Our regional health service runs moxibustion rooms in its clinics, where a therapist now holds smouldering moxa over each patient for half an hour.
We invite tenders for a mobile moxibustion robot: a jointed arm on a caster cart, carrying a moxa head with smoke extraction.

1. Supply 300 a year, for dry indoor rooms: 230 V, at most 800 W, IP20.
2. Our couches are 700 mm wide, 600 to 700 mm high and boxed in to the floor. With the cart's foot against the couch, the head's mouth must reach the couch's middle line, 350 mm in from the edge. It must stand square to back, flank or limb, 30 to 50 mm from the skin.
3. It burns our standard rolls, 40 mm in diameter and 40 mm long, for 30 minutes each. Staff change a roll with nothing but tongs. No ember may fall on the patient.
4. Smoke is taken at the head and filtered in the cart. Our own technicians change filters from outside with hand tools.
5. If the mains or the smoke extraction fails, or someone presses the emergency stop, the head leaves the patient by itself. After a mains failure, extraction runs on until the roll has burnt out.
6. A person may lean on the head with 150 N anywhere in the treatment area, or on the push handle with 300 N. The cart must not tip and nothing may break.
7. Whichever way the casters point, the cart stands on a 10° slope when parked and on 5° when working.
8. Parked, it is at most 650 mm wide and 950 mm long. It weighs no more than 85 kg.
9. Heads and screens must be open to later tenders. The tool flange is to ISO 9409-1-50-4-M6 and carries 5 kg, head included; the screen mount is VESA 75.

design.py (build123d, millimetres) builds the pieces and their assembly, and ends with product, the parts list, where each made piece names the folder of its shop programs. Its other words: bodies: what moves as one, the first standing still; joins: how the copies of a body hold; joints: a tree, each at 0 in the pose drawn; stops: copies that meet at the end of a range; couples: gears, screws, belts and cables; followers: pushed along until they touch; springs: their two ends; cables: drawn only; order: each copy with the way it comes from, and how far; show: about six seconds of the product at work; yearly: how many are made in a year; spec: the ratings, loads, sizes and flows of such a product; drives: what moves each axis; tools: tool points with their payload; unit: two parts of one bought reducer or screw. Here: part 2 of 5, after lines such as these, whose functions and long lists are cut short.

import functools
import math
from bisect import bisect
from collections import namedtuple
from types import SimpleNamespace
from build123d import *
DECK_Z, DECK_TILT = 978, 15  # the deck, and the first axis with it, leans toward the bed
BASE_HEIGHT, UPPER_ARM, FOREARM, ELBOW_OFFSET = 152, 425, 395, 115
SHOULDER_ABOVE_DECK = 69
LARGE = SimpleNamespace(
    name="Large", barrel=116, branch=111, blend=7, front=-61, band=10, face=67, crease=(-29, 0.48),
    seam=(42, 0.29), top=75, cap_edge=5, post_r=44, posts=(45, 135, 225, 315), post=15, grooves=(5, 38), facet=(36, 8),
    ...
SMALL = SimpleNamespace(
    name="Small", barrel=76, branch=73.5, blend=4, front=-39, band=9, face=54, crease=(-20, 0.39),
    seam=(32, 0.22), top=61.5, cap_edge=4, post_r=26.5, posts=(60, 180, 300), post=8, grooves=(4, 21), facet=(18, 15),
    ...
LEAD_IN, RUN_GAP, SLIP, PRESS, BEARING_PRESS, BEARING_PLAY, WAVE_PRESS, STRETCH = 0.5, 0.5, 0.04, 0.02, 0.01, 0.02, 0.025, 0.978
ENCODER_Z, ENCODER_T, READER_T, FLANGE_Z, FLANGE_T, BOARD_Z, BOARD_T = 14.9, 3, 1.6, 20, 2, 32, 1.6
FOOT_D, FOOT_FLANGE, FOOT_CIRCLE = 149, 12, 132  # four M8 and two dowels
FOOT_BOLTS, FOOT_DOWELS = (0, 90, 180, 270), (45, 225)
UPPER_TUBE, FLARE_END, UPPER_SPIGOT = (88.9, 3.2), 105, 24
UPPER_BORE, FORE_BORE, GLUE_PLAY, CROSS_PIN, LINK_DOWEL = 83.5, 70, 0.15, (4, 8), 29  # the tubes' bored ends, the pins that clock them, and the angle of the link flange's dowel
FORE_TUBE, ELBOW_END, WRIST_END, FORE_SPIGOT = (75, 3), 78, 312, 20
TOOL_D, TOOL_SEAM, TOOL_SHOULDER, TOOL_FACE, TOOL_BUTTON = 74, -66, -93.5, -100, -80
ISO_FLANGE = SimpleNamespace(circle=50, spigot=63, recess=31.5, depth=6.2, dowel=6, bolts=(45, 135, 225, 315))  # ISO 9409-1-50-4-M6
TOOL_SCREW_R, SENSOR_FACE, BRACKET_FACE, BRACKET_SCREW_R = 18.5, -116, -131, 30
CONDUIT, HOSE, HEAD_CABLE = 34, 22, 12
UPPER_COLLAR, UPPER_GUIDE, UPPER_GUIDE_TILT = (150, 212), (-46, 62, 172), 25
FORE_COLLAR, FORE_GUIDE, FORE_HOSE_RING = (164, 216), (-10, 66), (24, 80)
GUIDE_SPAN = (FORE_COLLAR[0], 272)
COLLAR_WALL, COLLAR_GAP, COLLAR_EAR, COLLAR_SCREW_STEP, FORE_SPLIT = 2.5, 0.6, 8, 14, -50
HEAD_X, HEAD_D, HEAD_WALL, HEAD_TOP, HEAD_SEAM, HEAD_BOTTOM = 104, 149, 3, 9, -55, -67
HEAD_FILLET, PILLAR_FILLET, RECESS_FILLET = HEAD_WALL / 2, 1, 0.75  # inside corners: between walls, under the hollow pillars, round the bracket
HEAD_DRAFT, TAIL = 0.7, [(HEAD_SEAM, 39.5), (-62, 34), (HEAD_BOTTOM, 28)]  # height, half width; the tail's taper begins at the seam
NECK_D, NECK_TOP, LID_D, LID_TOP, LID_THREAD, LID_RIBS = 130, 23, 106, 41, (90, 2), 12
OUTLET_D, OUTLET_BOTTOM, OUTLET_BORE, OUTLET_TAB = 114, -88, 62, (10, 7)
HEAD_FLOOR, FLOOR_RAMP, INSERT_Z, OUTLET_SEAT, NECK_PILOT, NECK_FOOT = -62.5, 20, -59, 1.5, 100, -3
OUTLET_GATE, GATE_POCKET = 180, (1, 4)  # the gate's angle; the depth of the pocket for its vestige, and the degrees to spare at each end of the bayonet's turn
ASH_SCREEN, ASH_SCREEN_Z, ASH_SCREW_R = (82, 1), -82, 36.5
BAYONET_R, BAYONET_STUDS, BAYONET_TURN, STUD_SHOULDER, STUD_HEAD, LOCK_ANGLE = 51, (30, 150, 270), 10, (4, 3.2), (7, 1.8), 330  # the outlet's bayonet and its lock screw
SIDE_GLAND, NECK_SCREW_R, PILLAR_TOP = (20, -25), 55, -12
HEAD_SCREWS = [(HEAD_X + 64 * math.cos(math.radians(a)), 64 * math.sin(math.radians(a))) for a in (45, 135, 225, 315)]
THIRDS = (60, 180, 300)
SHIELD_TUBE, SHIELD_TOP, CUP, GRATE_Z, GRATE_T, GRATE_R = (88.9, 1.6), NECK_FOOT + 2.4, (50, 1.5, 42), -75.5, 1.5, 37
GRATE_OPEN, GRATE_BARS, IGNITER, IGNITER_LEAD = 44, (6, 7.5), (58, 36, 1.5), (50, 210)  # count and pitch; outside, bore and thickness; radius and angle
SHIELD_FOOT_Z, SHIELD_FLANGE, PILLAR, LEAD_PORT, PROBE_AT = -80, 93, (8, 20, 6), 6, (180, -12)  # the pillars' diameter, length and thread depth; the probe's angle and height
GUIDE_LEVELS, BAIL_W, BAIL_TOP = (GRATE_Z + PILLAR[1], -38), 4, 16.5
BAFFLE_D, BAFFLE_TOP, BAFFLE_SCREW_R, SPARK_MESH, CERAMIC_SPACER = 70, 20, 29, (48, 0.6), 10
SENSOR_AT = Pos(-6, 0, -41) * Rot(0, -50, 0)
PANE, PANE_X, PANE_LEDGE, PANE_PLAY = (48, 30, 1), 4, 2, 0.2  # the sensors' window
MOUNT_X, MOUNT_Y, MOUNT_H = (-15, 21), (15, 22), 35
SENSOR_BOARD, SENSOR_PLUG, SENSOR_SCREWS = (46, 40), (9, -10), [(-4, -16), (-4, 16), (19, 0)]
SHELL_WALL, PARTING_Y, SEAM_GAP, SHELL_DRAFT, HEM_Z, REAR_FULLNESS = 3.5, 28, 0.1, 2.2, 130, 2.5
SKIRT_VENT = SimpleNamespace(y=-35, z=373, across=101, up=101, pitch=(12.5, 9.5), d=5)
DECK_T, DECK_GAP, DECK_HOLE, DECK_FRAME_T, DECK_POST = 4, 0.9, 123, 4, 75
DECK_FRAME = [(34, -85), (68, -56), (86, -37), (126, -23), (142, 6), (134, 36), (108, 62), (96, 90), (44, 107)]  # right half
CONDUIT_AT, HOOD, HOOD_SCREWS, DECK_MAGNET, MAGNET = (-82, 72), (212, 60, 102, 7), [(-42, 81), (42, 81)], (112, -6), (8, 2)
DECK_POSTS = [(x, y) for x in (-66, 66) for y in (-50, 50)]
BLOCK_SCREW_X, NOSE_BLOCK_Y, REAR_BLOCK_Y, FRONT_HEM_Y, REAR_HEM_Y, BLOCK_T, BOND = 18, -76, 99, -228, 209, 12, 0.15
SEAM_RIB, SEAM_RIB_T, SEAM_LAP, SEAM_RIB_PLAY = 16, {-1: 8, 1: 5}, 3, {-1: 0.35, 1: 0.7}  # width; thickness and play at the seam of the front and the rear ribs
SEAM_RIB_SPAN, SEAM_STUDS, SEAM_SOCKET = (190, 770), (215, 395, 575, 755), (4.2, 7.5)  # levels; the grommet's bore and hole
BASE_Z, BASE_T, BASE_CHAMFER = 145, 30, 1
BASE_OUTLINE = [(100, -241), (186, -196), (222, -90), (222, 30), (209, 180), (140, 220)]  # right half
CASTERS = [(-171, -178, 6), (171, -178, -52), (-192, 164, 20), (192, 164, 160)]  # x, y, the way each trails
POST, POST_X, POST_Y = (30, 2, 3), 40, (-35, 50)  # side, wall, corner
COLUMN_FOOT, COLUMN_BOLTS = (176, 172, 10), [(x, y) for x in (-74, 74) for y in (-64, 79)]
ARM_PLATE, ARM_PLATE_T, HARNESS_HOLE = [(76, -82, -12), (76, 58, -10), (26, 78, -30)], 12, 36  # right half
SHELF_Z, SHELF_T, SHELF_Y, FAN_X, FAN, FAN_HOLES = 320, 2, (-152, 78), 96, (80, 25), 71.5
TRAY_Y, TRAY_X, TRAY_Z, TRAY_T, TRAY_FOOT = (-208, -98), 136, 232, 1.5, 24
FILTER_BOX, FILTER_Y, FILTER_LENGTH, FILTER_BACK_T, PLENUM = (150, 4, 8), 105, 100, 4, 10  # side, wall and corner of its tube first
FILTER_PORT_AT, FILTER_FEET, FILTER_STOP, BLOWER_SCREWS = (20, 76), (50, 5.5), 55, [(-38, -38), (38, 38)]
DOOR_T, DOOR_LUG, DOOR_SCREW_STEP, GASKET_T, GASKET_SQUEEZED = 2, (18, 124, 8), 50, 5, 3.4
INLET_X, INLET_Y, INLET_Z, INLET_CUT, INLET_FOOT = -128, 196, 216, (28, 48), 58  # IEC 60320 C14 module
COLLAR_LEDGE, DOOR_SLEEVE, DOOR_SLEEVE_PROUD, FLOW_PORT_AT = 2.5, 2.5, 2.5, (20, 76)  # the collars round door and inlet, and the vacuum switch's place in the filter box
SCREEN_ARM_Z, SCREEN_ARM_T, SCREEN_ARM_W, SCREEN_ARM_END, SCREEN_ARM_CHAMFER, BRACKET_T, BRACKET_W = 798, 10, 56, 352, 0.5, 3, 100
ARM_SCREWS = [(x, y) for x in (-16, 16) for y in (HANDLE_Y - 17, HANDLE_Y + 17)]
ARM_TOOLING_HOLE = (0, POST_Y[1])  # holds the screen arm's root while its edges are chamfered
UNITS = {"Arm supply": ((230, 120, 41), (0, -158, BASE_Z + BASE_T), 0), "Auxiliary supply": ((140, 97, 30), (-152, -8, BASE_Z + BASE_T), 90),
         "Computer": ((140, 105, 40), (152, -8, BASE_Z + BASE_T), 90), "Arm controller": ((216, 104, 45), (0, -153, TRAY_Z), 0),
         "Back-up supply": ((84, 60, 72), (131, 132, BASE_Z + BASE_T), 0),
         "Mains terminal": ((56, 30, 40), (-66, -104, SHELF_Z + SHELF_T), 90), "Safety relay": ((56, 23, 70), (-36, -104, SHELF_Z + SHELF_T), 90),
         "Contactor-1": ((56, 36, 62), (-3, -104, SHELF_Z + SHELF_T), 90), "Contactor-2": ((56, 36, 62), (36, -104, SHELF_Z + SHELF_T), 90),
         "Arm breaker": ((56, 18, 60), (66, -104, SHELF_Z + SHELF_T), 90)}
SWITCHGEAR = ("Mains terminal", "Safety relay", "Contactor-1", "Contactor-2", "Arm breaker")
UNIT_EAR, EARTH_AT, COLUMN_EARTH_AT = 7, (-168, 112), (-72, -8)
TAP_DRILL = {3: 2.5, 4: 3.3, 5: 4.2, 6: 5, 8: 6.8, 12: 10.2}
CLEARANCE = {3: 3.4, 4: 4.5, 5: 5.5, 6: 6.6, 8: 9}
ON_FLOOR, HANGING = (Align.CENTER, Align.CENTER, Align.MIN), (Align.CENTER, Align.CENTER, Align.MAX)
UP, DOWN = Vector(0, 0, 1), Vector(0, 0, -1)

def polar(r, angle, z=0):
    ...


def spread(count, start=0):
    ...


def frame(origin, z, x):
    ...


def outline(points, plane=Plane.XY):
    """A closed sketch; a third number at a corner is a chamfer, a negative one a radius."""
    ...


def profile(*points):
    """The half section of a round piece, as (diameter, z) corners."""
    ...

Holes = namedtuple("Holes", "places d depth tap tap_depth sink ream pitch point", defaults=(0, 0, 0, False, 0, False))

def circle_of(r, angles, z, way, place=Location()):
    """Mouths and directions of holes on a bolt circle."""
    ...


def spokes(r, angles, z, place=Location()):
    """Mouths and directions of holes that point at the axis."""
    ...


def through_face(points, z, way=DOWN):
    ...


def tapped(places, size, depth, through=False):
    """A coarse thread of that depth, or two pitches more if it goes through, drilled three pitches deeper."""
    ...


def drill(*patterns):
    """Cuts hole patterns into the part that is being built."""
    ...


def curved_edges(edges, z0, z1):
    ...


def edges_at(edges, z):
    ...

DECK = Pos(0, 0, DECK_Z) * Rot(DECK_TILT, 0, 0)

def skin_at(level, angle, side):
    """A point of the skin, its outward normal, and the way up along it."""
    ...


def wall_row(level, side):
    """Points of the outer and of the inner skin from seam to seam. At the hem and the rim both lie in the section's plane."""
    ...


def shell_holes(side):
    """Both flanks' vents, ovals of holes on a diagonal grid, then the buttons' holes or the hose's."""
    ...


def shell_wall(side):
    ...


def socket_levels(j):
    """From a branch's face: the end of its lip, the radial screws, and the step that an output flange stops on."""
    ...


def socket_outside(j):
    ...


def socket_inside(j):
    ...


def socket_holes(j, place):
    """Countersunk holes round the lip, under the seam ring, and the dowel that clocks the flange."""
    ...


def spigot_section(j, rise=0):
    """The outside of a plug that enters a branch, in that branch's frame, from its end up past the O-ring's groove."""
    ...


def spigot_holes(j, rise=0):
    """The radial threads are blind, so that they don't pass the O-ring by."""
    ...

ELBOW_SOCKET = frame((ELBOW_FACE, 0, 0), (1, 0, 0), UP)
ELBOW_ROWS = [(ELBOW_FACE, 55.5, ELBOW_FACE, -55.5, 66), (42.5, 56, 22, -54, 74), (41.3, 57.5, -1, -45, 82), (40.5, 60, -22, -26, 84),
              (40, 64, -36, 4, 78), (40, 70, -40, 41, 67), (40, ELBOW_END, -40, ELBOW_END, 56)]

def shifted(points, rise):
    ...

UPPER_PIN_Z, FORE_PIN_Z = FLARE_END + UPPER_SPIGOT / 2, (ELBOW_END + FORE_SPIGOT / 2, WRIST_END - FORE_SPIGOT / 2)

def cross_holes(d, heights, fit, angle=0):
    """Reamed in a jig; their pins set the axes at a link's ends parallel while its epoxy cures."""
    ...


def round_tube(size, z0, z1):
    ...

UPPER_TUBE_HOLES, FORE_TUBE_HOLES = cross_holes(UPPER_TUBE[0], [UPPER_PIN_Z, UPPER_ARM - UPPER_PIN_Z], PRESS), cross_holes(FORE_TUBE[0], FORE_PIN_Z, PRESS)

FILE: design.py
def link_tube(size, z0, z1, seat, spigot, holes):
    """Both ends are faced, and bored for their spigots."""
    d, bore, depth = size[0], size[0] - 2 * size[1], spigot + 1
    with BuildPart() as part:
        revolve(profile((seat, z0, LEAD_IN), (d, z0), (d, z1), (seat, z1, LEAD_IN), (seat, z1 - depth), (bore, z1 - depth - 1), (bore, z0 + depth + 1), (seat, z0 + depth)))
        drill(holes)
    return part.part


def make_upper_tube():
    return link_tube(UPPER_TUBE, FLARE_END, UPPER_ARM - FLARE_END, UPPER_BORE, UPPER_SPIGOT, UPPER_TUBE_HOLES)


def make_fore_tube():
    return link_tube(FORE_TUBE, ELBOW_END, WRIST_END, FORE_BORE, FORE_SPIGOT, FORE_TUBE_HOLES)


def elbow_sweep(inside):
    """The elbow's outer body, or the room in it."""
    with BuildPart() as part:
        for x0, z0, x1, z1, bore in ELBOW_ROWS:
            with BuildSketch(Plane(((x0 + x1) / 2, 0, (z0 + z1) / 2), x_dir=(x0 - x1, 0, z0 - z1), z_dir=(z1 - z0, 0, x0 - x1))):
                Circle(bore / 2 if inside else math.hypot(x0 - x1, z0 - z1) / 2)
        loft()
    return part.part


def elbow_socket_section():
    return [(LARGE.branch, -8), (LARGE.branch, 0), *socket_outside(LARGE), *socket_inside(LARGE), (LARGE.pocket, -8)]


def elbow_spigot_section():
    return [(80, ELBOW_END - 2), (80, ELBOW_END), (FORE_BORE - GLUE_PLAY, ELBOW_END), (FORE_BORE - GLUE_PLAY, ELBOW_END + FORE_SPIGOT, 1), (60, ELBOW_END + FORE_SPIGOT, LEAD_IN), (60, ELBOW_END - 2)]


def elbow_holes():
    return [*socket_holes(LARGE, ELBOW_SOCKET), cross_holes(FORE_BORE - GLUE_PLAY, FORE_PIN_Z[:1], -PRESS)]


def make_elbow():
    with BuildPart() as part:
        add(elbow_sweep(False))
        add(elbow_sweep(True), mode=Mode.SUBTRACT)
        with Locations(ELBOW_SOCKET):
            Cylinder(LARGE.pocket / 2, 8, align=HANGING, mode=Mode.SUBTRACT)
            Cylinder(LARGE.socket / 2, -socket_levels(LARGE)[2], align=HANGING, mode=Mode.SUBTRACT)
            add(revolve(profile((LARGE.socket, 0), *socket_outside(LARGE), socket_inside(LARGE)[0]), mode=Mode.PRIVATE))
        with Locations((0, 0, ELBOW_END)):
            Cylinder(30, 2, align=HANGING, mode=Mode.SUBTRACT)
        revolve(profile(*elbow_spigot_section()[2:5], (60, ELBOW_END)))
        drill(*elbow_holes())
    return part.part


def wrist_plug_holes():
    return [*spigot_holes(SMALL), cross_holes(FORE_BORE - GLUE_PLAY, [FOREARM - SMALL.face - FORE_PIN_Z[1]], -PRESS, 180)]


def make_wrist_plug():
    """Ends the forearm, and plugs into the first wrist joint's branch; drawn in that branch's frame."""
    j, shoulder = SMALL, FOREARM - SMALL.face - WRIST_END
    with BuildPart() as part:
        revolve(profile((j.dish, socket_levels(j)[2], LEAD_IN), *spigot_section(j), (j.socket - SLIP, j.band), (FORE_TUBE[0] + 1, j.band, LEAD_IN), (FORE_TUBE[0] + 1, shoulder, LEAD_IN), (FORE_BORE - GLUE_PLAY, shoulder),
                        (FORE_BORE - GLUE_PLAY, shoulder + FORE_SPIGOT, 1), (60, shoulder + FORE_SPIGOT, LEAD_IN), (60, j.band + 12), (j.dish, j.band + 4)))
        drill(*wrist_plug_holes())
    return part.part


TOOL_SOCKET, TOOL_WEB, TOOL_BORE, TOOL_SCREWS = SMALL.front - SMALL.band, 6, 28, spread(4, 45)


def tool_housing_holes():
    return [Holes(circle_of(TOOL_SCREW_R, TOOL_SCREWS, TOOL_SEAM, UP), CLEARANCE[3], TOOL_WEB + 1), *socket_holes(SMALL, Pos(0, 0, TOOL_SOCKET))]


def make_tool_housing():
    with BuildPart() as part:
        revolve(profile((22, TOOL_SEAM - 3, LEAD_IN), (TOOL_BORE - SLIP, TOOL_SEAM - 3, LEAD_IN), (TOOL_BORE - SLIP, TOOL_SEAM), (TOOL_D, TOOL_SEAM, LEAD_IN), (TOOL_D, TOOL_SOCKET),
                        *shifted(socket_outside(SMALL) + socket_inside(SMALL), TOOL_SOCKET), (SMALL.pocket, TOOL_SEAM + TOOL_WEB), (22, TOOL_SEAM + TOOL_WEB, LEAD_IN)))
        drill(*tool_housing_holes())
    return part.part


BUTTON_SEAT, BUTTON_SPOT = TOOL_D / 2 - 2, 16


def tool_flange_holes():
    iso = ISO_FLANGE
    return [tapped(circle_of(TOOL_SCREW_R, TOOL_SCREWS, TOOL_SEAM, DOWN), 3, 7), tapped(circle_of(iso.circle / 2, iso.bolts, TOOL_FACE, UP), 6, 9),
            Holes(circle_of(iso.circle / 2, [0], TOOL_FACE, UP), iso.dowel - PRESS, iso.depth + 2, ream=True),
            Holes(spokes(BUTTON_SEAT, [90], TOOL_BUTTON), 11, 27, 12, 10, pitch=1)]


def make_tool_flange():
    """Its face is ISO 9409-1-50-4-M6; the free-drive button sits in its side."""
    iso = ISO_FLANGE
    with BuildPart() as part:
        revolve(profile((0, TOOL_FACE + iso.depth), (iso.recess, TOOL_FACE + iso.depth), (iso.recess, TOOL_FACE, 1), (iso.spigot - 0.02, TOOL_FACE, 1), (iso.spigot - 0.02, TOOL_SHOULDER),
                        (TOOL_D, TOOL_SHOULDER, LEAD_IN), (TOOL_D, TOOL_SEAM, LEAD_IN), (TOOL_BORE, TOOL_SEAM, LEAD_IN), (TOOL_BORE, TOOL_BUTTON - 8), (0, TOOL_BUTTON - 8)))
        with Locations(frame((0, BUTTON_SEAT, TOOL_BUTTON), (0, 1, 0), UP)):
            Cylinder(BUTTON_SPOT / 2, 3, align=ON_FLOOR, mode=Mode.SUBTRACT)
        drill(*tool_flange_holes())
    return part.part


SENSOR_BOLTS, BRACKET_SCREWS, BRACKET_BORE, BRACKET_SEAT = spread(4), spread(4, 45), 24, BRACKET_FACE + 6.5


def head_bracket_holes():
    return [Holes(circle_of(ISO_FLANGE.circle / 2, SENSOR_BOLTS, BRACKET_SEAT, UP), CLEARANCE[6], SENSOR_FACE - BRACKET_SEAT + 1), tapped(circle_of(BRACKET_SCREW_R, BRACKET_SCREWS, BRACKET_FACE, UP), 4, 9)]


def make_head_bracket():
    pilot = ISO_FLANGE.recess - SLIP
    with BuildPart() as part:
        revolve(profile((BRACKET_BORE, BRACKET_FACE, LEAD_IN), (TOOL_D, BRACKET_FACE, LEAD_IN), (TOOL_D, SENSOR_FACE, LEAD_IN), (pilot, SENSOR_FACE), (pilot, SENSOR_FACE + 3, LEAD_IN), (BRACKET_BORE, SENSOR_FACE + 3, LEAD_IN)))
        with Locations(*[polar(ISO_FLANGE.circle / 2, a, BRACKET_SEAT) for a in SENSOR_BOLTS]):
            Cylinder(5.5, BRACKET_SEAT - BRACKET_FACE, align=HANGING, mode=Mode.SUBTRACT)
        drill(*head_bracket_holes())
    return part.part


# ================================================================ arm: hose collars, split across y = 0
def collar_screws(d, span):
    return [(side * (d / 2 + COLLAR_WALL + COLLAR_EAR / 2 - 1), (span[0] + span[1]) / 2 + step) for side in (-1, 1) for step in (-COLLAR_SCREW_STEP, COLLAR_SCREW_STEP)]


def collar_half(d, span, side):
    """Half a sleeve with two ears. The strap (side -1) takes the screws' heads, the other half their threads."""
    reach = 9 if side > 0 else 4
    with BuildPart() as part:
        with BuildSketch(Plane.XY.offset(span[0])):
            Circle(d / 2 + COLLAR_WALL)
        extrude(amount=span[1] - span[0])
        fillet(part.edges().filter_by(GeomType.CIRCLE), 1.2)
        with BuildSketch(Plane.XZ):
            with Locations((0, (span[0] + span[1]) / 2)):
                RectangleRounded(d + 2 * (COLLAR_WALL + COLLAR_EAR), 2 * COLLAR_SCREW_STEP + 11, 5)
        extrude(amount=reach + COLLAR_GAP / 2, both=True)
        Cylinder(d / 2, 2 * span[1] + 2, mode=Mode.SUBTRACT)
        split(bisect_by=Plane((0, side * COLLAR_GAP / 2, 0), z_dir=(0, side, 0)), keep=Keep.TOP)
        mouths = [(Vector(x, 0, z), Vector(0, side, 0)) for x, z in collar_screws(d, span)]
        drill(Holes(mouths, 2.5 if side > 0 else 3.2, 12))
        if side < 0:
            drill(Holes([(at + way * (reach + COLLAR_GAP / 2), way) for at, way in mouths], 6.2, 25))
    return part.part


UPPER_RING = Pos(UPPER_GUIDE) * Rot(-UPPER_GUIDE_TILT, 0, 0)
UPPER_HOSE_RING = UPPER_RING * Pos(34, 14, 0)


def guide_ring(bore, length):
    with BuildPart() as part:
        revolve(profile((bore, -length / 2, -1.5), (bore + 9, -length / 2, -2), (bore + 9, length / 2, -2), (bore, length / 2, -1.5)))
    return part.part


def make_upper_guide():
    with BuildPart() as part:
        add(collar_half(UPPER_TUBE[0], UPPER_COLLAR, 1))
        with BuildPart():
            with Locations(UPPER_RING):
                with Locations(Rot(0, 0, 37) * Pos(4, -22, 0)):
                    Box(26, 30, 12)
                Cylinder(CONDUIT / 2 + 3, 30, mode=Mode.SUBTRACT)
            with Locations(UPPER_HOSE_RING):
                Cylinder(HOSE / 2 + 3, 30, mode=Mode.SUBTRACT)
            Cylinder(UPPER_TUBE[0] / 2 + 1, 2 * UPPER_ARM, mode=Mode.SUBTRACT)
        with Locations(UPPER_RING):
            add(guide_ring(CONDUIT + 3, 16))
        with Locations(UPPER_HOSE_RING):
            add(guide_ring(HOSE + 3, 14))
    return part.part


def make_upper_strap():
    return collar_half(UPPER_TUBE[0], UPPER_COLLAR, -1)


def conduit_rib(z):
    return [(CONDUIT + 1, z + 1.4), (CONDUIT - 1, z + 0.3), (CONDUIT - 1, z - 0.3), (CONDUIT + 1, z - 1.4)]


def make_fore_guide():
    """The conduit ends in its sleeve, where a rib snaps into its corrugation; the hose runs through the ring beside it."""
    (start, end), forearm = GUIDE_SPAN, Rot(0, 0, -FORE_SPLIT)
    with BuildPart() as part:
        add(collar_half(FORE_TUBE[0], FORE_COLLAR, 1))
        with BuildPart():
            with Locations(forearm * Pos(FORE_GUIDE[0] + 4, FORE_TUBE[0] / 2 + 3, FORE_COLLAR[0] + 3)):
                Box(22, 20, FORE_COLLAR[1] - FORE_COLLAR[0] - 6, align=ON_FLOOR)
            Cylinder(FORE_TUBE[0] / 2 + 1, 2 * FOREARM, mode=Mode.SUBTRACT)
            with Locations(forearm * Pos(*FORE_GUIDE)):
                Cylinder(CONDUIT / 2 + 2, 2 * FOREARM, mode=Mode.SUBTRACT)
        with Locations(forearm * Pos(*FORE_GUIDE)):
            add(revolve(profile((CONDUIT + 1, start, 1), (CONDUIT + 9, start, -2), (CONDUIT + 9, start + 12), (CONDUIT + 12, start + 14), (CONDUIT + 12, end - 22), (CONDUIT + 15, end - 16),
                                (CONDUIT + 15, end, -3), (CONDUIT + 1, end, 1), *conduit_rib(end - 18)), mode=Mode.PRIVATE))
        drill(Holes(spokes(CONDUIT / 2 + 6, [120], end - 32, forearm * Pos(*FORE_GUIDE)), 6, 2.5))  # the recess in the sleeve's back
        with Locations(forearm * Pos(*FORE_HOSE_RING, end - 16)):
            add(guide_ring(HOSE + 2, 16))
    return part.part


def make_fore_strap():
    return collar_half(FORE_TUBE[0], FORE_COLLAR, -1)


# ================================================================ head
BURNER = Pos(HEAD_X, 0, 0)


def drafted(d, z0, z1, draft=HEAD_DRAFT):
    """The diameter at z1 of a wall that has d at z0 and leans in by the draft."""
    return d - 2 * abs(z1 - z0) * math.tan(math.radians(draft))


def peg(d, z0, z1, draft=HEAD_DRAFT):
    """A solid of that diameter at z0 which tapers toward z1; a negative draft widens it."""
    with BuildPart() as part:
        revolve(profile((0, z0), (d, z0), (drafted(d, z0, z1, draft), z1), (0, z1)))
    return part.part


def rooted_peg(d, top, floor, draft, root):
    """A peg that widens down to a floor, and runs into it with that radius."""
    foot = drafted(d, top, floor, -draft)
    with BuildPart() as part:
        revolve(profile((0, top), (d, top), (foot, floor, -root), (foot + 3 * root, floor), (0, floor - root)))
    return part.part


def tail(rows, inset=0):
    """The part of the head that lies under the tool flange."""
    with BuildPart() as part:
        for z, half in rows:
            with BuildSketch(Plane.XY.offset(z)):
                with Locations((HEAD_X / 2, 0)):
                    SlotCenterToCenter(HEAD_X, 2 * (half - inset))
        loft(ruled=True)
    return part.part


def tail_half(z):
    return drafted(2 * TAIL[0][1], HEAD_SEAM, z) / 2


GLAND_SEAT = Pos(SIDE_GLAND[0], -tail_half(SIDE_GLAND[1]), SIDE_GLAND[1]) * Rot(-HEAD_DRAFT, 0, 0)
GLAND_HOLE = Holes([(GLAND_SEAT.position, Plane(GLAND_SEAT).y_dir)], 20.5, HEAD_WALL + 1)


def head_body_outside():
    recess = TOOL_D + 0.6
    with BuildPart() as part:
        add(tail([TAIL[0], (0, tail_half(0))]))
        fillet(part.edges().group_by(Axis.Z)[-1], 1.8)
        with Locations(BURNER):
            add(revolve(profile((0, HEAD_SEAM), (HEAD_D, HEAD_SEAM), (drafted(HEAD_D, HEAD_SEAM, HEAD_TOP), HEAD_TOP, -4), (0, HEAD_TOP)), mode=Mode.PRIVATE))
        fillet(curved_edges(part.edges(Select.NEW), HEAD_SEAM + 1, 0), HEAD_FILLET)  # the crease between tail and drum
        revolve(profile((0, 0), (recess, 0, -RECESS_FILLET), (drafted(recess, 0, HEAD_TOP + 1, -2), HEAD_TOP + 1), (0, HEAD_TOP + 1)), mode=Mode.SUBTRACT)
        revolve(profile((BRACKET_BORE - 5, 0), (BRACKET_BORE - 0.4, 0), (BRACKET_BORE - 0.4, 3, 0.8), (BRACKET_BORE - 5, 3)))  # pilot in the bracket's bore
    return part.part


def head_body_blank():
    ceiling = HEAD_TOP - HEAD_WALL
    with BuildPart() as part:
        add(head_body_outside())
        with BuildPart(mode=Mode.SUBTRACT) as room:
            add(tail([TAIL[0], (-HEAD_WALL, tail_half(-HEAD_WALL))], HEAD_WALL))
            fillet(edges_at(room.edges(), -HEAD_WALL), HEAD_FILLET)
            with Locations(BURNER):
                add(peg(HEAD_D - 2 * HEAD_WALL, HEAD_SEAM, ceiling))
            add(peg(TOOL_D + 0.6 + 2 * HEAD_WALL, -HEAD_WALL, HEAD_TOP, -2), mode=Mode.SUBTRACT)
            with Locations(*HEAD_SCREWS):
                add(peg(5.8, PILLAR_TOP, HEAD_TOP, -HEAD_DRAFT), mode=Mode.SUBTRACT)
            fillet(edges_at(room.edges(), ceiling), HEAD_FILLET)
        drill(Holes(through_face([(HEAD_X, 0)], HEAD_TOP), NECK_PILOT + 0.4, HEAD_WALL), Holes(circle_of(NECK_SCREW_R, THIRDS, HEAD_TOP, DOWN, BURNER * Rot(0, 0, 60)), 3.2, HEAD_WALL),
              Holes(circle_of(BRACKET_SCREW_R, BRACKET_SCREWS, 0, DOWN), CLEARANCE[4], HEAD_WALL))
        with Locations(*HEAD_SCREWS):
            add(peg(2.5, PILLAR_TOP, ceiling - 1, 0.55), mode=Mode.SUBTRACT)
    return part.part

def make_head_body():
    with BuildPart() as part:
        add(head_body_blank())
        drill(GLAND_HOLE)
    return part.part


def finger_notch(grow):
    """Over the outlet's tab."""
    with BuildPart() as part:
        with BuildSketch(Plane.XY.offset(HEAD_BOTTOM)):
            with Locations((HEAD_X + HEAD_D / 2, 0)):
                RectangleRounded(HEAD_D - OUTLET_D + 5 + 2 * grow, 32 + 2 * grow, 2 + grow)
        extrude(amount=4.5 + grow, taper=3)
    return part.part


def head_bottom_outside():
    seat, recess, (depth, spare) = HEAD_BOTTOM + OUTLET_SEAT, OUTLET_D + 0.6, GATE_POCKET
    with BuildPart() as part:
        add(tail(TAIL))
        with Locations(BURNER):
            add(revolve(profile((0, HEAD_BOTTOM), (drafted(HEAD_D, HEAD_SEAM, HEAD_BOTTOM, 1), HEAD_BOTTOM, -4), (HEAD_D, HEAD_SEAM), (0, HEAD_SEAM)), mode=Mode.PRIVATE))
        add(finger_notch(0), mode=Mode.SUBTRACT)
        with Locations(*HEAD_SCREWS):  # hollow pillars for the screws
            add(peg(9.6, PILLAR_TOP, HEAD_SEAM, -HEAD_DRAFT))
            add(peg(6.2, PILLAR_TOP - HEAD_WALL, HEAD_BOTTOM, -HEAD_DRAFT), mode=Mode.SUBTRACT)
        drill(Holes(through_face([(HEAD_X, 0)], seat), recess, OUTLET_SEAT))
        with BuildSketch(Plane(BURNER).offset(HEAD_BOTTOM)):  # the vestige of the outlet's gate turns in this pocket
            with BuildLine(mode=Mode.PRIVATE) as pocket:
                CenterArc((0, 0), recess / 2, OUTLET_GATE - spare, BAYONET_TURN + 2 * spare)
            SlotArc(pocket.edge(), 2 * depth)
        extrude(amount=OUTLET_SEAT, mode=Mode.SUBTRACT)
        with BuildSketch(Plane.XY.offset(HEAD_BOTTOM)):  # the window lies flush in this rebate
            with Locations((PANE_X, 0)):
                RectangleRounded(PANE[0] + 2 * PANE_PLAY, PANE[1] + 2 * PANE_PLAY, 2)
        extrude(amount=PANE[2], mode=Mode.SUBTRACT)
    return part.part


MOUNT_SCREWS = [(6, side * sum(MOUNT_Y) / 2) for side in (-1, 1)]


def make_head_bottom():
    """Closes the body; the heat shield's flange and the sensor mount stand on it. The outlet hangs in its three keyholes, and a screw keeps it from turning back."""
    floor = HEAD_BOTTOM + HEAD_WALL
    with BuildPart() as part:
        add(head_bottom_outside())
        with BuildPart(mode=Mode.SUBTRACT) as room:
            with Locations(BURNER):
                add(revolve(profile((0, floor), (HEAD_D - 2 * HEAD_WALL - 0.4, floor), (HEAD_D - 2 * HEAD_WALL, HEAD_SEAM), (0, HEAD_SEAM)), mode=Mode.PRIVATE))
            add(finger_notch(HEAD_WALL), mode=Mode.SUBTRACT)
            wall = room.faces().filter_by(GeomType.CONE).sort_by(SortBy.AREA)[-1]
            fillet(edges_at(room.edges(), floor) + wall.edges().filter_by_position(Axis.Z, floor + 1, HEAD_SEAM - 1), HEAD_FILLET)
            with BuildPart() as tail_room:
                add(tail([TAIL[0], (floor, TAIL[1][1] - 2)], HEAD_WALL + 0.5))
                fillet(edges_at(tail_room.edges(), floor), HEAD_FILLET)
            with Locations(BURNER):
                add(peg(OUTLET_D + HEAD_WALL, HEAD_FLOOR, HEAD_BOTTOM, FLOOR_RAMP - 90), mode=Mode.SUBTRACT)
            with Locations(*HEAD_SCREWS):
                add(rooted_peg(drafted(9.6, PILLAR_TOP, HEAD_SEAM, -HEAD_DRAFT) + 0.6, HEAD_SEAM, floor, 1, PILLAR_FILLET), mode=Mode.SUBTRACT)
        with BuildSketch(Plane.XY.offset(HEAD_BOTTOM)):
            with Locations((PANE_X, 0)):
                RectangleRounded(PANE[0] - 2 * PANE_LEDGE, PANE[1] - 2 * PANE_LEDGE, 4)
        extrude(amount=HEAD_WALL, mode=Mode.SUBTRACT)
        with Locations(BURNER * Pos(polar(BAYONET_R, LOCK_ANGLE))):
            add(peg(8, INSERT_Z, HEAD_FLOOR, -2))
        with BuildSketch(Plane(BURNER).offset(HEAD_FLOOR)):
            for angle in BAYONET_STUDS:
                with BuildLine(mode=Mode.PRIVATE) as slot:
                    CenterArc((0, 0), BAYONET_R, angle, BAYONET_TURN)
                SlotArc(slot.edge(), STUD_SHOULDER[0] + 0.4)
            with PolarLocations(BAYONET_R, 3, BAYONET_STUDS[0] + BAYONET_TURN):
                Circle(STUD_HEAD[0] / 2 + 0.3)
            with Locations(polar(*IGNITER_LEAD)):
                Circle(2.5)
        extrude(amount=-HEAD_WALL, mode=Mode.SUBTRACT)
        drill(Holes(through_face([(HEAD_X, 0)], HEAD_FLOOR), SHIELD_TUBE[0] + 0.6, HEAD_WALL), Holes(circle_of(BAYONET_R, [LOCK_ANGLE], INSERT_Z, DOWN, BURNER), 4, INSERT_Z - HEAD_BOTTOM),
              Holes(through_face(HEAD_SCREWS, PILLAR_TOP), 3.2, HEAD_WALL), Holes(through_face(MOUNT_SCREWS, floor), 3.2, HEAD_WALL))
    return part.part


def make_sensor_mount():
    """Two cheeks and a bar, with three posts under the leaning board."""
    floor, (back, front), (inner, outer) = HEAD_BOTTOM + HEAD_WALL, MOUNT_X, MOUNT_Y
    with BuildPart() as part:
        with Locations(*[((back + front) / 2, side * (inner + outer) / 2, floor) for side in (-1, 1)]):
            Box(front - back, outer - inner, MOUNT_H, align=ON_FLOOR)
        split(bisect_by=Plane(SENSOR_AT * Pos(0, 0, -3)), keep=Keep.BOTTOM)
        with Locations(SENSOR_AT * Pos(SENSOR_SCREWS[-1][0] + 1.5, 0, -3)):
            Box(6, 2 * outer, 8, align=HANGING)
        with Locations(*[SENSOR_AT * Pos(x, y) for x, y in SENSOR_SCREWS]):
            Cylinder(3.5, 10.5, align=HANGING)
            Cylinder(1.25, 9, align=HANGING, mode=Mode.SUBTRACT)
        drill(Holes(through_face(MOUNT_SCREWS, floor, UP), 2.5, 8))
    return part.part


OUTLET_TOP, OUTLET_FLOOR = HEAD_BOTTOM + OUTLET_SEAT, OUTLET_BOTTOM + HEAD_WALL


def outlet_tab(inset):
    with BuildPart() as part:
        with BuildSketch(Plane.XY.offset(OUTLET_TOP)):
            with Locations((OUTLET_D / 2 + OUTLET_TAB[1] / 2 - 1.4, 0)):
                RectangleRounded(OUTLET_TAB[1] + 2.8 - 2 * inset, OUTLET_TAB[0] - 2 * inset, 1.5 - inset / 4)
        extrude(amount=OUTLET_TOP - OUTLET_BOTTOM - 1 - inset, dir=DOWN, taper=1)
    return part.part


def lock_recess():
    with BuildPart() as part:
        with Locations(polar(BAYONET_R, LOCK_ANGLE)):
            add(peg(6.2, OUTLET_TOP - HEAD_WALL, OUTLET_BOTTOM, -HEAD_DRAFT))
    return part.part


def outlet_outside():
    with BuildPart() as part:
        revolve(profile((0, OUTLET_BOTTOM), (drafted(OUTLET_D, OUTLET_TOP, OUTLET_BOTTOM, 1), OUTLET_BOTTOM, -4), (OUTLET_D, OUTLET_TOP), (0, OUTLET_TOP)))
        add(outlet_tab(0))
        add(lock_recess(), mode=Mode.SUBTRACT)
    return part.part


def make_outlet():
    """The mouth; the ash screen is screwed onto its throat. Only with its lock screw out can it be turned by its tab and taken off."""
    inside = OUTLET_D - 2 * HEAD_WALL
    with BuildPart() as part:
        add(outlet_outside())
        revolve(profile((0, OUTLET_FLOOR), (drafted(inside, OUTLET_TOP, OUTLET_FLOOR, 1), OUTLET_FLOOR, -1), (inside, OUTLET_TOP), (0, OUTLET_TOP)), mode=Mode.SUBTRACT)
        add(outlet_tab(2.4), mode=Mode.SUBTRACT)
        add(peg(OUTLET_BORE + 4.4, ASH_SCREEN_Z, OUTLET_FLOOR, -1))
        with PolarLocations(ASH_SCREW_R, 3):
            add(peg(8, ASH_SCREEN_Z, OUTLET_FLOOR, -1))
        with PolarLocations(BAYONET_R, 3, BAYONET_STUDS[0]):
            add(peg(7.4, OUTLET_TOP, OUTLET_FLOOR - 1, -0.6))
            add(peg(3.6, OUTLET_TOP, OUTLET_FLOOR, 0.6), mode=Mode.SUBTRACT)
        add(peg(OUTLET_BORE, OUTLET_BOTTOM, ASH_SCREEN_Z, -1), mode=Mode.SUBTRACT)
        with Locations(polar(BAYONET_R, LOCK_ANGLE)):
            add(peg(9.6, OUTLET_TOP, OUTLET_FLOOR - 1, -HEAD_DRAFT))
        add(lock_recess(), mode=Mode.SUBTRACT)
        drill(Holes(circle_of(BAYONET_R, [LOCK_ANGLE], OUTLET_TOP, DOWN), CLEARANCE[3], HEAD_WALL),
              Holes(circle_of(ASH_SCREW_R, spread(3), ASH_SCREEN_Z, DOWN) + circle_of(BAYONET_R, BAYONET_STUDS, OUTLET_TOP, DOWN), 4, 4.4))
    return part.part


NECK_SEAL, NECK_MOUTH, LID_SPIGOT, LID_ROOF = (102, 1.6), 6, 15, LID_TOP - 4
LID_GROOVE_FILLET = 1.2  # between spigot and rim


def neck_holes():
    return [tapped(circle_of(NECK_SCREW_R, THIRDS, HEAD_TOP, UP, Rot(0, 0, 60)), 3, 10)]


def make_neck():
    """The cone under the lid: it keeps the heat shield in, with play for its growth, and has the lid's thread and seal."""
    thread, relief, shield_top = LID_THREAD[0], NECK_TOP - LID_SPIGOT - 1, NECK_FOOT + 3
    with BuildPart() as part:
        revolve(profile((SHIELD_TUBE[0] + 0.4, NECK_FOOT, LEAD_IN), (NECK_PILOT, NECK_FOOT, LEAD_IN), (NECK_PILOT, HEAD_TOP), (NECK_D, HEAD_TOP), (NECK_D, HEAD_TOP + 4, -2), (LID_D + 6, NECK_TOP),
                        (NECK_SEAL[0], NECK_TOP), (NECK_SEAL[0], NECK_TOP - NECK_SEAL[1]), (thread + 1, NECK_TOP - NECK_SEAL[1]), (thread + 1, NECK_TOP - NECK_MOUTH), (thread, NECK_TOP - NECK_MOUTH),
                        (thread, relief), (thread + 1, relief), (thread + 1, relief - 4), (86, relief - 4), (86, shield_top), (SHIELD_TUBE[0] + 0.4, shield_top)))
        drill(*neck_holes())
    return part.part


def lid_outside():
    with BuildPart() as part:
        revolve(profile((0, NECK_TOP), (LID_D - 2, NECK_TOP), (drafted(LID_D - 2, NECK_TOP, LID_TOP, 1), LID_TOP - 1, -6), (38, LID_TOP - 1), (36, LID_TOP + 1), (0, LID_TOP + 1)))
        with PolarLocations(LID_D / 2 - 1.6, LID_RIBS, 180 / LID_RIBS):
            add(peg(3.2, NECK_TOP, LID_TOP - 6, 1))
    return part.part


def make_lid():
    """Unscrews to load the moxa; its rim presses the seal, the hose's swivel fitting stands on it, and the baffle hangs under it."""
    thread, bore, foot, rim = LID_THREAD[0], LID_THREAD[0] - 2 * HEAD_WALL, NECK_TOP - LID_SPIGOT, LID_D - 9
    with BuildPart() as part:
        add(lid_outside())
        revolve(profile((0, NECK_TOP), (rim, NECK_TOP), (drafted(rim, NECK_TOP, LID_ROOF, 1), LID_ROOF, -1.5), (0, LID_ROOF)), mode=Mode.SUBTRACT)
        revolve(profile((bore, foot), (thread, foot, 1), (thread, NECK_TOP - 1), *[(drafted(thread, foot, z, -1), z) for z in (NECK_TOP - 1, LID_ROOF)],
                        (drafted(bore, foot, LID_ROOF, 1), LID_ROOF)))
        inside, outside = edges_at(part.edges(Select.LAST), LID_ROOF).filter_by(GeomType.CIRCLE).sort_by(SortBy.RADIUS)
        fillet(inside, HEAD_FILLET)
        fillet(outside, LID_GROOVE_FILLET)
        add(peg(25.4, LID_TOP + 1, LID_ROOF, -1), mode=Mode.SUBTRACT)
        with PolarLocations(BAFFLE_SCREW_R, 3, THIRDS[0]):
            add(peg(8, BAFFLE_TOP + CERAMIC_SPACER, LID_ROOF, -1))
        fillet(edges_at(part.edges(Select.LAST), LID_ROOF), HEAD_FILLET)
        drill(Holes(circle_of(BAFFLE_SCREW_R, THIRDS, BAFFLE_TOP + CERAMIC_SPACER, UP), 4, LID_ROOF - BAFFLE_TOP - CERAMIC_SPACER))
    return part.part


def make_baffle():
    """Shades lid and fitting from the ember; the smoke goes round its edge, and through the spark mesh that stands on it."""
    with BuildPart() as part:
        with BuildSketch():
            Circle(BAFFLE_D / 2)
            with PolarLocations(BAFFLE_SCREW_R, 3, THIRDS[0]):
                Circle(CLEARANCE[3] / 2, mode=Mode.SUBTRACT)
        extrude(amount=GRATE_T)
    return part.part


def heat_shield_holes():
    """For the igniter's leads, and for the probe that reads the smoke on its way to the lid."""
    r, wall = SHIELD_TUBE[0] / 2, SHIELD_TUBE[1]
    return [Holes(spokes(r, [IGNITER_LEAD[1]], GRATE_Z), LEAD_PORT, wall + 1), tapped(spokes(r, [PROBE_AT[0]], PROBE_AT[1]), 3, wall, True)]


def make_heat_shield():
    with BuildPart() as part:
        add(round_tube(SHIELD_TUBE, SHIELD_FOOT_Z, SHIELD_TOP))
        drill(*heat_shield_holes())
    return part.part


def make_shield_flange():
    """Tacked round the heat shield, it stands on the head's floor: the burner's weight only presses on the plastic."""
    with BuildPart() as part:
        with BuildSketch():
            Circle(SHIELD_FLANGE / 2)
            Circle(SHIELD_TUBE[0] / 2 + 0.05, mode=Mode.SUBTRACT)
        extrude(amount=GRATE_T)
    return part.part


def make_basket_guide():
    """Two of them, tacked into the heat shield, centre the basket over the igniter, which hangs from the lower one; the air passes between their arms."""
    with BuildPart() as part:
        with BuildSketch():
            Circle(CUP[0] / 2 + 3)
            with PolarLocations(SHIELD_TUBE[0] / 4, 3, THIRDS[0]):
                Rectangle(SHIELD_TUBE[0] / 2, 5)
            with PolarLocations(GRATE_R, 3, THIRDS[0]):
                Circle(PILLAR[0] / 2)
                Circle(CLEARANCE[3] / 2, mode=Mode.SUBTRACT)
            Circle(SHIELD_TUBE[0] / 2 - SHIELD_TUBE[1] - 0.05, mode=Mode.INTERSECT)
            Circle(CUP[0] / 2 + 0.5, mode=Mode.SUBTRACT)
        extrude(amount=GRATE_T)
    return part.part


def make_grate():
    """The basket's floor, four fifths open."""
    with BuildPart() as part:
        with BuildSketch():
            Circle(CUP[0] / 2)
            with BuildSketch(mode=Mode.SUBTRACT):
                Circle(GRATE_OPEN / 2)
                with GridLocations(GRATE_BARS[1], 0, GRATE_BARS[0], 1):
                    Rectangle(GRATE_T, GRATE_OPEN, mode=Mode.SUBTRACT)
        extrude(amount=GRATE_T)
    return part.part


def make_basket_bail():
    """The basket is lifted out by it with tongs, ash and all; the baffle over it keeps the basket down."""
    half, height = CUP[0] / 2 - CUP[1], BAIL_TOP - GRATE_Z - GRATE_T - CUP[2]
    inner, outer = [(half, 0), (half, height - BAIL_W, -6)], [(half + BAIL_W, 0), (half + BAIL_W, height, -6 - BAIL_W)]
    return plate(outline(mirrored(outer) + mirrored(inner)[::-1]), GRATE_T, [])


def make_moxa_cup():
    return round_tube(CUP[:2], 0, CUP[2])


def make_sensor_board():
    with BuildPart() as part:  # parts face down
        with BuildSketch():
            RectangleRounded(*SENSOR_BOARD, 6)
            with Locations(*[(x, -y) for x, y in SENSOR_SCREWS]):
                Circle(1.6, mode=Mode.SUBTRACT)
        extrude(amount=BOARD_T)
    return part.part


# ================================================================ cart: shells and deck
BASE_TOP = BASE_Z + BASE_T
FILTER_Z, DOOR = BASE_TOP + FILTER_BOX[0] / 2, (FILTER_BOX[0] + 2 * DOOR_LUG[0], FILTER_BOX[0] - 1)
# Routed through the rear shell: x, z, width, height, corner radius
REAR_OPENINGS = [(0, FILTER_Z, DOOR[0] + 8, DOOR[1] + 9, 8), (INLET_X, INLET_Z, 34, 58, 8), (0, SCREEN_ARM_Z + SCREEN_ARM_T - 1, SCREEN_ARM_W + 10, SCREEN_ARM_T + 12, 5)]


def make_rear_shell():
    with BuildPart() as shell:
        add(shell_wall(1))
        with BuildSketch(Plane.XZ.offset(-PARTING_Y - 20)):
            for x, z, width, height, corner in REAR_OPENINGS:
                with Locations((x, z)):
                    RectangleRounded(width, height, corner)
        extrude(amount=-300, mode=Mode.SUBTRACT)
        drill(*shell_holes(1))
    return shell.part


def behind_rear_wall(opening, grow, start, shift):
    """An opening's outline, grown, from y = start to the inside of the rear wall, which is taken as moved back by shift."""
    with BuildPart() as blank:
        add(opening_prism(opening, grow, start - 30, 300))
        with Locations((0, shift, 0)):
            add(shell_wall(1), mode=Mode.SUBTRACT)
    return blank.solids().sort_by(Axis.Y)[0].split(Plane.XZ.offset(-start), Keep.BOTTOM)


def opening_prism(opening, grow, start, end):
    x, z, width, height, corner = opening
    with BuildPart() as part:
        with BuildSketch(Plane.XZ.offset(-start)):
            with Locations((x, z)):
                RectangleRounded(width + 2 * grow, height + 2 * grow, corner + grow)
        extrude(amount=start - end)
    return part.part


def make_door_collar():
    """Bonded into the rear shell's opening by its ledge, it closes the room between the curved shell and the flat door to a gap of 2. It is cut back for the hose's fitting and for the base plate, which is the door's sill."""
    opening, start, sill = REAR_OPENINGS[0], FILTER_Y + FILTER_LENGTH - 19, BASE_OUTLINE[-1][1] + 1
    door_face, fitting_y, fitting_z = FILTER_Y + FILTER_LENGTH + GASKET_SQUEEZED + DOOR_T, FILTER_Y + FILTER_PORT_AT[1] + 20, FILTER_Z + FILTER_PORT_AT[0] + 25
    with BuildPart() as part:
        add(behind_rear_wall(opening, COLLAR_LEDGE, start, -2 * BOND))
        add(behind_rear_wall(opening, -BOND, start, SHELL_WALL + DOOR_SLEEVE_PROUD))
        add(opening_prism(opening, -BOND, start, door_face + 1))
        add(opening_prism(opening, -DOOR_SLEEVE, start, 300), mode=Mode.SUBTRACT)
        extrude(outline([(start, BASE_Z), (sill, BASE_Z), (sill, BASE_TOP + 0.5), (fitting_y, BASE_TOP + 0.5), (fitting_y, fitting_z), (start, fitting_z + fitting_y - start)], Plane.YZ), DOOR[0], both=True, mode=Mode.SUBTRACT)
    return part.part


def make_inlet_collar():
    """Bonded inside the rear shell, it lines the plug's way to the inlet's bracket, and shuts the mains wiring off from a finger."""
    opening, start = REAR_OPENINGS[1], INLET_Y + 1
    with BuildPart() as part:
        add(behind_rear_wall(opening, COLLAR_LEDGE, start, -2 * BOND))
        add(opening_prism(opening, 0, start, 300), mode=Mode.SUBTRACT)
    return part.part


def shell_block(side, place, inner_y, screw_y, top, screws, bond=BOND):
    """A block that is bonded inside a shell and follows its wall."""
    with BuildPart() as blank:
        with Locations(place * Pos(0, inner_y + side * 40, top)):
            Box(2 * BLOCK_SCREW_X + 20, 80, BLOCK_T, align=HANGING)
        with Locations((0, -side * bond, 0)):
            add(shell_wall(side), mode=Mode.SUBTRACT)
    with BuildPart() as part:
        with Locations(place.inverse()):
            add(blank.solids().sort_by(Axis.Y)[0 if side > 0 else -1])
        drill(Holes(through_face([(-BLOCK_SCREW_X, screw_y), (BLOCK_SCREW_X, screw_y)], top), *screws))
    return part.part


FRAME_UNDER = -DECK_T - DECK_FRAME_T


def make_nose_block():
    return shell_block(-1, DECK, NOSE_BLOCK_Y + 9, NOSE_BLOCK_Y, FRAME_UNDER, (5, 9))


def make_nape_block():
    return shell_block(1, DECK, REAR_BLOCK_Y - 9, REAR_BLOCK_Y, FRAME_UNDER, (5, 9), 2 * BOND)


def make_front_hem_block():
    return shell_block(-1, Location(), FRONT_HEM_Y + 10, FRONT_HEM_Y, BASE_Z, (CLEARANCE[5], BLOCK_T))


def make_rear_hem_block():
    return shell_block(1, Location(), REAR_HEM_Y - 10, REAR_HEM_Y, BASE_Z, (CLEARANCE[5], BLOCK_T))


def seam_point(level, inset):
    """x and z of a point that far inside the wall at the right seam."""
    point, normal, _ = skin_at(level, 90, -1)
    return Vector(point.X, point.Z) - Vector(normal.X, normal.Z).normalized() * (SHELL_WALL + inset)


def seam_rib_holes(side):
    """The front ribs have the ball studs' threads, the rear ones their grommets."""
    mouths = through_face([tuple(seam_point(level, SEAM_RIB / 2))[:2] for level in SEAM_STUDS], SEAM_RIB_T[side])
    return [tapped(mouths, 4, SEAM_RIB_T[side], True) if side < 0 else Holes(mouths, SEAM_SOCKET[1], SEAM_RIB_T[side] + 2)]


def seam_rib_blank(side):
    low, high = SEAM_RIB_SPAN
    edges = [[seam_point(level, inset) for level in range(low, high + 1, 10)] for inset in (SEAM_RIB_PLAY[side], SEAM_RIB)]
    with BuildSketch() as blank:
        with BuildLine():
            for edge in edges:
                for k in range(0, len(edge) - 2, 2):
                    ThreePointArc(*edge[k:k + 3])
            for end in (0, -1):
                Line(edges[0][end], edges[1][end])
        make_face()
    return blank.sketch


def make_front_seam_rib():
    """Bonded inside the front shell's edge. It stands proud as a lap, which keeps the rear shell flush."""
    return plate(seam_rib_blank(-1), SEAM_RIB_T[-1], seam_rib_holes(-1))


def make_rear_seam_rib():
    return plate(seam_rib_blank(1), SEAM_RIB_T[1], seam_rib_holes(1))


def deck_edge():
    """The right half of the rim's inside, front to rear, in the deck's frame."""
    front, rear = [row[len(row) // 2:] for row in (wall_row(DECK_Z, side)[1] for side in (-1, 1))]
    rim = [(DECK.inverse() * Pos(p)).position for p in front[:-1] + rear[::-1]]
    inward = [Vector(a.Y - b.Y, b.X - a.X).normalized() for a, b in zip([Vector(-rim[1].X, rim[1].Y), *rim], [*rim[1:], Vector(-rim[-2].X, rim[-2].Y)])]
    return [Vector(p.X, p.Y) + way * (DECK_GAP + 0.9 * max(-way.Y, 0)) for p, way in zip(rim, inward)]


def deck_cover_plan(side):
    edge = [Vector(side * max(p.X, 0.2), p.Y) for p in deck_edge()]
    with BuildSketch() as plan:
        with BuildLine():
            for k in range(0, len(edge) - 2, 2):
                ThreePointArc(*edge[k:k + 3])
            Line(edge[-1], edge[0])
        make_face()
        Circle(DECK_HOLE / 2, mode=Mode.SUBTRACT)
        with Locations((side * HOOD_SCREWS[1][0], HOOD_SCREWS[1][1])):
            Circle(CLEARANCE[4] / 2, mode=Mode.SUBTRACT)
        with Locations(CONDUIT_AT):
            Circle(HEAD_CABLE, mode=Mode.SUBTRACT)
    return plan.sketch


def deck_cover(side):
    with BuildPart() as part:
        extrude(deck_cover_plan(side), DECK_T, dir=DOWN)
        drill(Holes(through_face([(side * DECK_MAGNET[0], DECK_MAGNET[1])], -DECK_T, UP), MAGNET[0] + 0.1, MAGNET[1]))
    return part.part


def make_left_deck_cover():
    return deck_cover(-1)


def make_right_deck_cover():
    return deck_cover(1)


def make_conduit_hood():
    width, front, rear, height = HOOD
    with BuildPart() as part:
        with BuildSketch():
            with Locations((0, (front + rear) / 2)):
                SlotOverall(width, rear - front)
        extrude(amount=height)
        fillet(part.edges().group_by(Axis.Z)[-1], 3)
        with Locations(CONDUIT_AT):
            add(revolve(profile((0, 0), (CONDUIT + 10, 0), (CONDUIT + 10, height + 1, -2), (0, height + 1)), mode=Mode.PRIVATE))
            add(revolve(profile((0, height + 1), (CONDUIT + 1, height + 1), *conduit_rib(height - 2), (CONDUIT + 1, 1.5), (0, 1.5)), mode=Mode.PRIVATE), mode=Mode.SUBTRACT)
        drill(Holes(through_face([CONDUIT_AT], height), 2 * HEAD_CABLE, height),
              Holes(through_face(HOOD_SCREWS, height), CLEARANCE[4], height), Holes(through_face(HOOD_SCREWS, height), 8.5, 3))
    return part.part


def mirrored(half):
    return [*half, *[(-p[0], *p[1:]) for p in half[::-1]]]


BLOCK_SCREWS = [(side * BLOCK_SCREW_X, y) for y in (NOSE_BLOCK_Y, REAR_BLOCK_Y) for side in (-1, 1)]


def gland_thread(places, size, wall):
    """A through thread of 1.5 pitch."""
    return Holes(places, size - 1.5, wall + 7, size, wall + 3.5, pitch=1.5)


def deck_frame_holes():
    return [Holes(through_face(DECK_POSTS + BLOCK_SCREWS, DECK_FRAME_T), CLEARANCE[4], DECK_FRAME_T + 2, sink=9.2), tapped(through_face(HOOD_SCREWS, DECK_FRAME_T), 4, DECK_FRAME_T, True),
            gland_thread(through_face([CONDUIT_AT], DECK_FRAME_T), 20, DECK_FRAME_T)]


def deck_frame_blank():
    with BuildSketch() as blank:
        add(outline([(*p, -12) for p in mirrored(DECK_FRAME)]))
        Circle(LARGE.barrel / 2 + 1, mode=Mode.SUBTRACT)
    return blank.sketch


def plate(blank, thickness, holes, edge=0):
    """Where a hand meets it, its outline is chamfered by edge on both faces."""
    with BuildPart() as part:
        extrude(blank, thickness, dir=UP)
        if edge:
            chamfer([rim for face in part.faces().filter_by(Plane.XY) for rim in face.outer_wire().edges()], edge)
        drill(*holes)
    return part.part


def make_deck_frame():
    return plate(deck_frame_blank(), DECK_FRAME_T, deck_frame_holes())


# ================================================================ cart: frame and sheet metal
POSTS = [(side * POST_X, y) for y in POST_Y for side in (-1, 1)]
COLUMN_Y, POST_PLAY = sum(POST_Y) / 2, 0.4
ARM_PLATE_Z = SHOULDER_ABOVE_DECK - BASE_HEIGHT - ARM_PLATE_T
TRAY_SCREWS = [(side * (TRAY_X + TRAY_FOOT / 2 + 2), y) for side in (-1, 1) for y in (TRAY_Y[0] + 58, TRAY_Y[1] - 12)]
INLET_SCREWS = [(INLET_X + step, INLET_Y - INLET_FOOT + 9) for step in (-12, 12)]
FILTER_SCREWS = [(side * FILTER_FEET[0], FILTER_Y + FILTER_FEET[1]) for side in (-1, 1)]
HEM_SCREWS = [(side * BLOCK_SCREW_X, y) for y in (FRONT_HEM_Y, REAR_HEM_Y) for side in (-1, 1)]


def unit_screws(*names):
    return [tuple(Vector(at) + polar(side * (size[0] / 2 + UNIT_EAR), turn))[:2] for size, at, turn in map(UNITS.get, names) for side in (-1, 1)]


def base_plate_blank():
    return outline([(*p, -30) for p in mirrored(BASE_OUTLINE)])  # cooling air comes in by the gap round it


def base_plate_holes():
    small = unit_screws("Arm supply", "Auxiliary supply", "Computer", "Back-up supply") + TRAY_SCREWS + INLET_SCREWS + [EARTH_AT]
    return [tapped(through_face([c[:2] for c in CASTERS], BASE_T), 12, BASE_T, True), tapped(through_face(small, BASE_T), 4, 10), tapped(through_face(HEM_SCREWS, 0, UP), 5, 10),
            Holes(through_face(COLUMN_BOLTS, BASE_T), CLEARANCE[8], BASE_T + 3), Holes(through_face(FILTER_SCREWS, BASE_T), CLEARANCE[4], BASE_T + 2)]


def make_base_plate():
    return plate(base_plate_blank(), BASE_T, base_plate_holes(), BASE_CHAMFER)


def column_foot_blank():
    with BuildSketch() as blank:
        with Locations((0, COLUMN_Y)):
            RectangleRounded(*COLUMN_FOOT[:2], 10)
        with Locations(*POSTS):  # they vent the posts
            Circle(6, mode=Mode.SUBTRACT)
    return blank.sketch


def column_foot_holes():
    return [tapped(through_face(COLUMN_BOLTS, COLUMN_FOOT[2]), 8, COLUMN_FOOT[2], True)]


def make_column_foot():
    return plate(column_foot_blank(), COLUMN_FOOT[2], column_foot_holes())


def post_length(y):
    tilt = math.radians(DECK_TILT)
    return DECK_Z + ARM_PLATE_Z / math.cos(tilt) + y * math.tan(tilt) - BASE_TOP - COLUMN_FOOT[2]


def post(y):
    side, wall, corner = POST
    with BuildPart() as part:
        with BuildSketch():
            RectangleRounded(side, side, corner)
            RectangleRounded(side - 2 * wall, side - 2 * wall, corner - wall, mode=Mode.SUBTRACT)
        extrude(amount=post_length(y) + side)
        split(bisect_by=Plane(Pos(0, 0, post_length(y)) * Rot(DECK_TILT, 0, 0)), keep=Keep.BOTTOM)
    return part.part


def make_front_post():
    return post(POST_Y[0])

def make_rear_post():
    return post(POST_Y[1])


def arm_plate_blank():
    with BuildSketch() as blank:
        add(outline(mirrored(ARM_PLATE)))
        Circle(HARNESS_HOLE / 2, mode=Mode.SUBTRACT)
    return blank.sketch


def arm_plate_holes():
    t = ARM_PLATE_T
    return [tapped(circle_of(FOOT_CIRCLE / 2, FOOT_BOLTS, t, DOWN), 8, t, True), Holes(circle_of(FOOT_CIRCLE / 2, FOOT_DOWELS, t, DOWN), 6 - PRESS, 7, ream=True), tapped(through_face(DECK_POSTS, t), 4, 7.5)]


def make_arm_plate():
    return plate(arm_plate_blank(), ARM_PLATE_T, arm_plate_holes())


def post_holes(posts):
    """Each has its play toward the outside, and bears on its post's inner wall."""
    with BuildSketch() as holes:
        with Locations(*[(x + math.copysign(POST_PLAY / 2, x), y) for x, y in posts]):
            RectangleRounded(POST[0] + POST_PLAY, POST[0] + POST_PLAY, POST[2] - 1)
    return holes.sketch


def screen_arm_blank():
    half, neck, y = POST_X + POST[0] / 2 + 9, SCREEN_ARM_W / 2, POST_Y[1]
    with BuildSketch() as blank:
        add(outline(mirrored([(half, y - 24, -5), (half, y + 22, -8), (neck, y + 30, -10), (neck, SCREEN_ARM_END, -8)])))
        add(post_holes(POSTS[2:]), mode=Mode.SUBTRACT)
    return blank.sketch


def screen_arm_holes():
    return [tapped(through_face(ARM_SCREWS, SCREEN_ARM_T), 6, SCREEN_ARM_T, True), Holes(through_face([ARM_TOOLING_HOLE], SCREEN_ARM_T), TAP_DRILL[6], SCREEN_ARM_T + 2)]


def make_screen_arm():
    """Welded over the rear posts; it reaches out through the rear shell, and carries screen and handle."""
    return plate(screen_arm_blank(), SCREEN_ARM_T, screen_arm_holes(), SCREEN_ARM_CHAMFER)


def folded(line, thickness, plane):
    """The section of a sheet that is bent along a line of corners, one thickness inside each bend; the sheet lies left of the line."""
    corners, near, far = [Vector(p) for p in line], [], []
    ways = [(b - a).normalized() for a, b in zip(corners, corners[1:])]
    for p, before, after in zip(corners, [ways[0], *ways], [*ways, ways[-1]]):
        left, turn = UP.cross(before + after) / (1 + before.dot(after)), before.cross(after).Z
        radii = [] if abs(turn) < 1e-6 else [-2 * thickness, -thickness][::1 if turn > 0 else -1]
        near.append((p.X, p.Y, *radii[:1]))
        far.append((p.X + left.X * thickness, p.Y + left.Y * thickness, *radii[1:]))
    return outline(near + far[::-1], plane)


FAN_Y, FAN_Z = SKIRT_VENT.y, SKIRT_VENT.z + 2
FAN_SCREWS = [(FAN_Y + side * FAN_HOLES / 2, FAN_Z + side * FAN_HOLES / 2) for side in (-1, 1)]


SHELF_NUTS = [*unit_screws(*SWITCHGEAR), COLUMN_EARTH_AT]
CLINCH_HOLE = 5.4  # for M4


def make_shelf():
    """Ties the posts together, and carries the switchgear and a fan behind each skirt vent."""
    top = FAN_Z + FAN[0] / 2 + 4
    with BuildPart() as part:
        extrude(folded([(-FAN_X, top), (-FAN_X, SHELF_Z), (FAN_X, SHELF_Z), (FAN_X, top)], SHELF_T, Plane.XZ.offset(-FAN_Y)), FAN[0] / 2 + 5, both=True)
        with BuildSketch(Plane.XY.offset(SHELF_Z)):
            with Locations((0, sum(SHELF_Y) / 2)):
                RectangleRounded(2 * FAN_X - 24, SHELF_Y[1] - SHELF_Y[0], 8)
        extrude(amount=SHELF_T)
        with BuildSketch(Plane.XY.offset(SHELF_Z)):
            add(post_holes(POSTS))
            with Locations((0, COLUMN_Y)):  # cable way
                RectangleRounded(36, 70, 10)
        extrude(amount=SHELF_T, mode=Mode.SUBTRACT)
        with Locations(frame((0, FAN_Y, FAN_Z), (1, 0, 0), UP)):
            Cylinder(FAN[0] / 2 - 3, 3 * FAN_X, mode=Mode.SUBTRACT)
        drill(Holes(through_face(SHELF_NUTS, SHELF_Z, UP), CLINCH_HOLE, SHELF_T), Holes([(Vector(FAN_X, y, z), Vector(-1, 0, 0)) for y, z in FAN_SCREWS], CLINCH_HOLE, 2 * FAN_X))
    return part.part


def make_tray():
    reach = TRAY_X + TRAY_FOOT
    line = [(-reach, BASE_TOP), (-TRAY_X + TRAY_T, BASE_TOP), (-TRAY_X + TRAY_T, TRAY_Z - TRAY_T), (TRAY_X - TRAY_T, TRAY_Z - TRAY_T), (TRAY_X - TRAY_T, BASE_TOP), (reach, BASE_TOP)]
    with BuildPart() as part:
        extrude(folded(line, TRAY_T, Plane.XZ.offset(-sum(TRAY_Y) / 2)), (TRAY_Y[1] - TRAY_Y[0]) / 2, both=True)
        drill(Holes(through_face(TRAY_SCREWS, BASE_TOP, UP), 5, TRAY_T), Holes(through_face(unit_screws("Arm controller"), TRAY_Z), CLINCH_HOLE, TRAY_T))
    return part.part


BACKWARD = Vector(0, 1, 0)
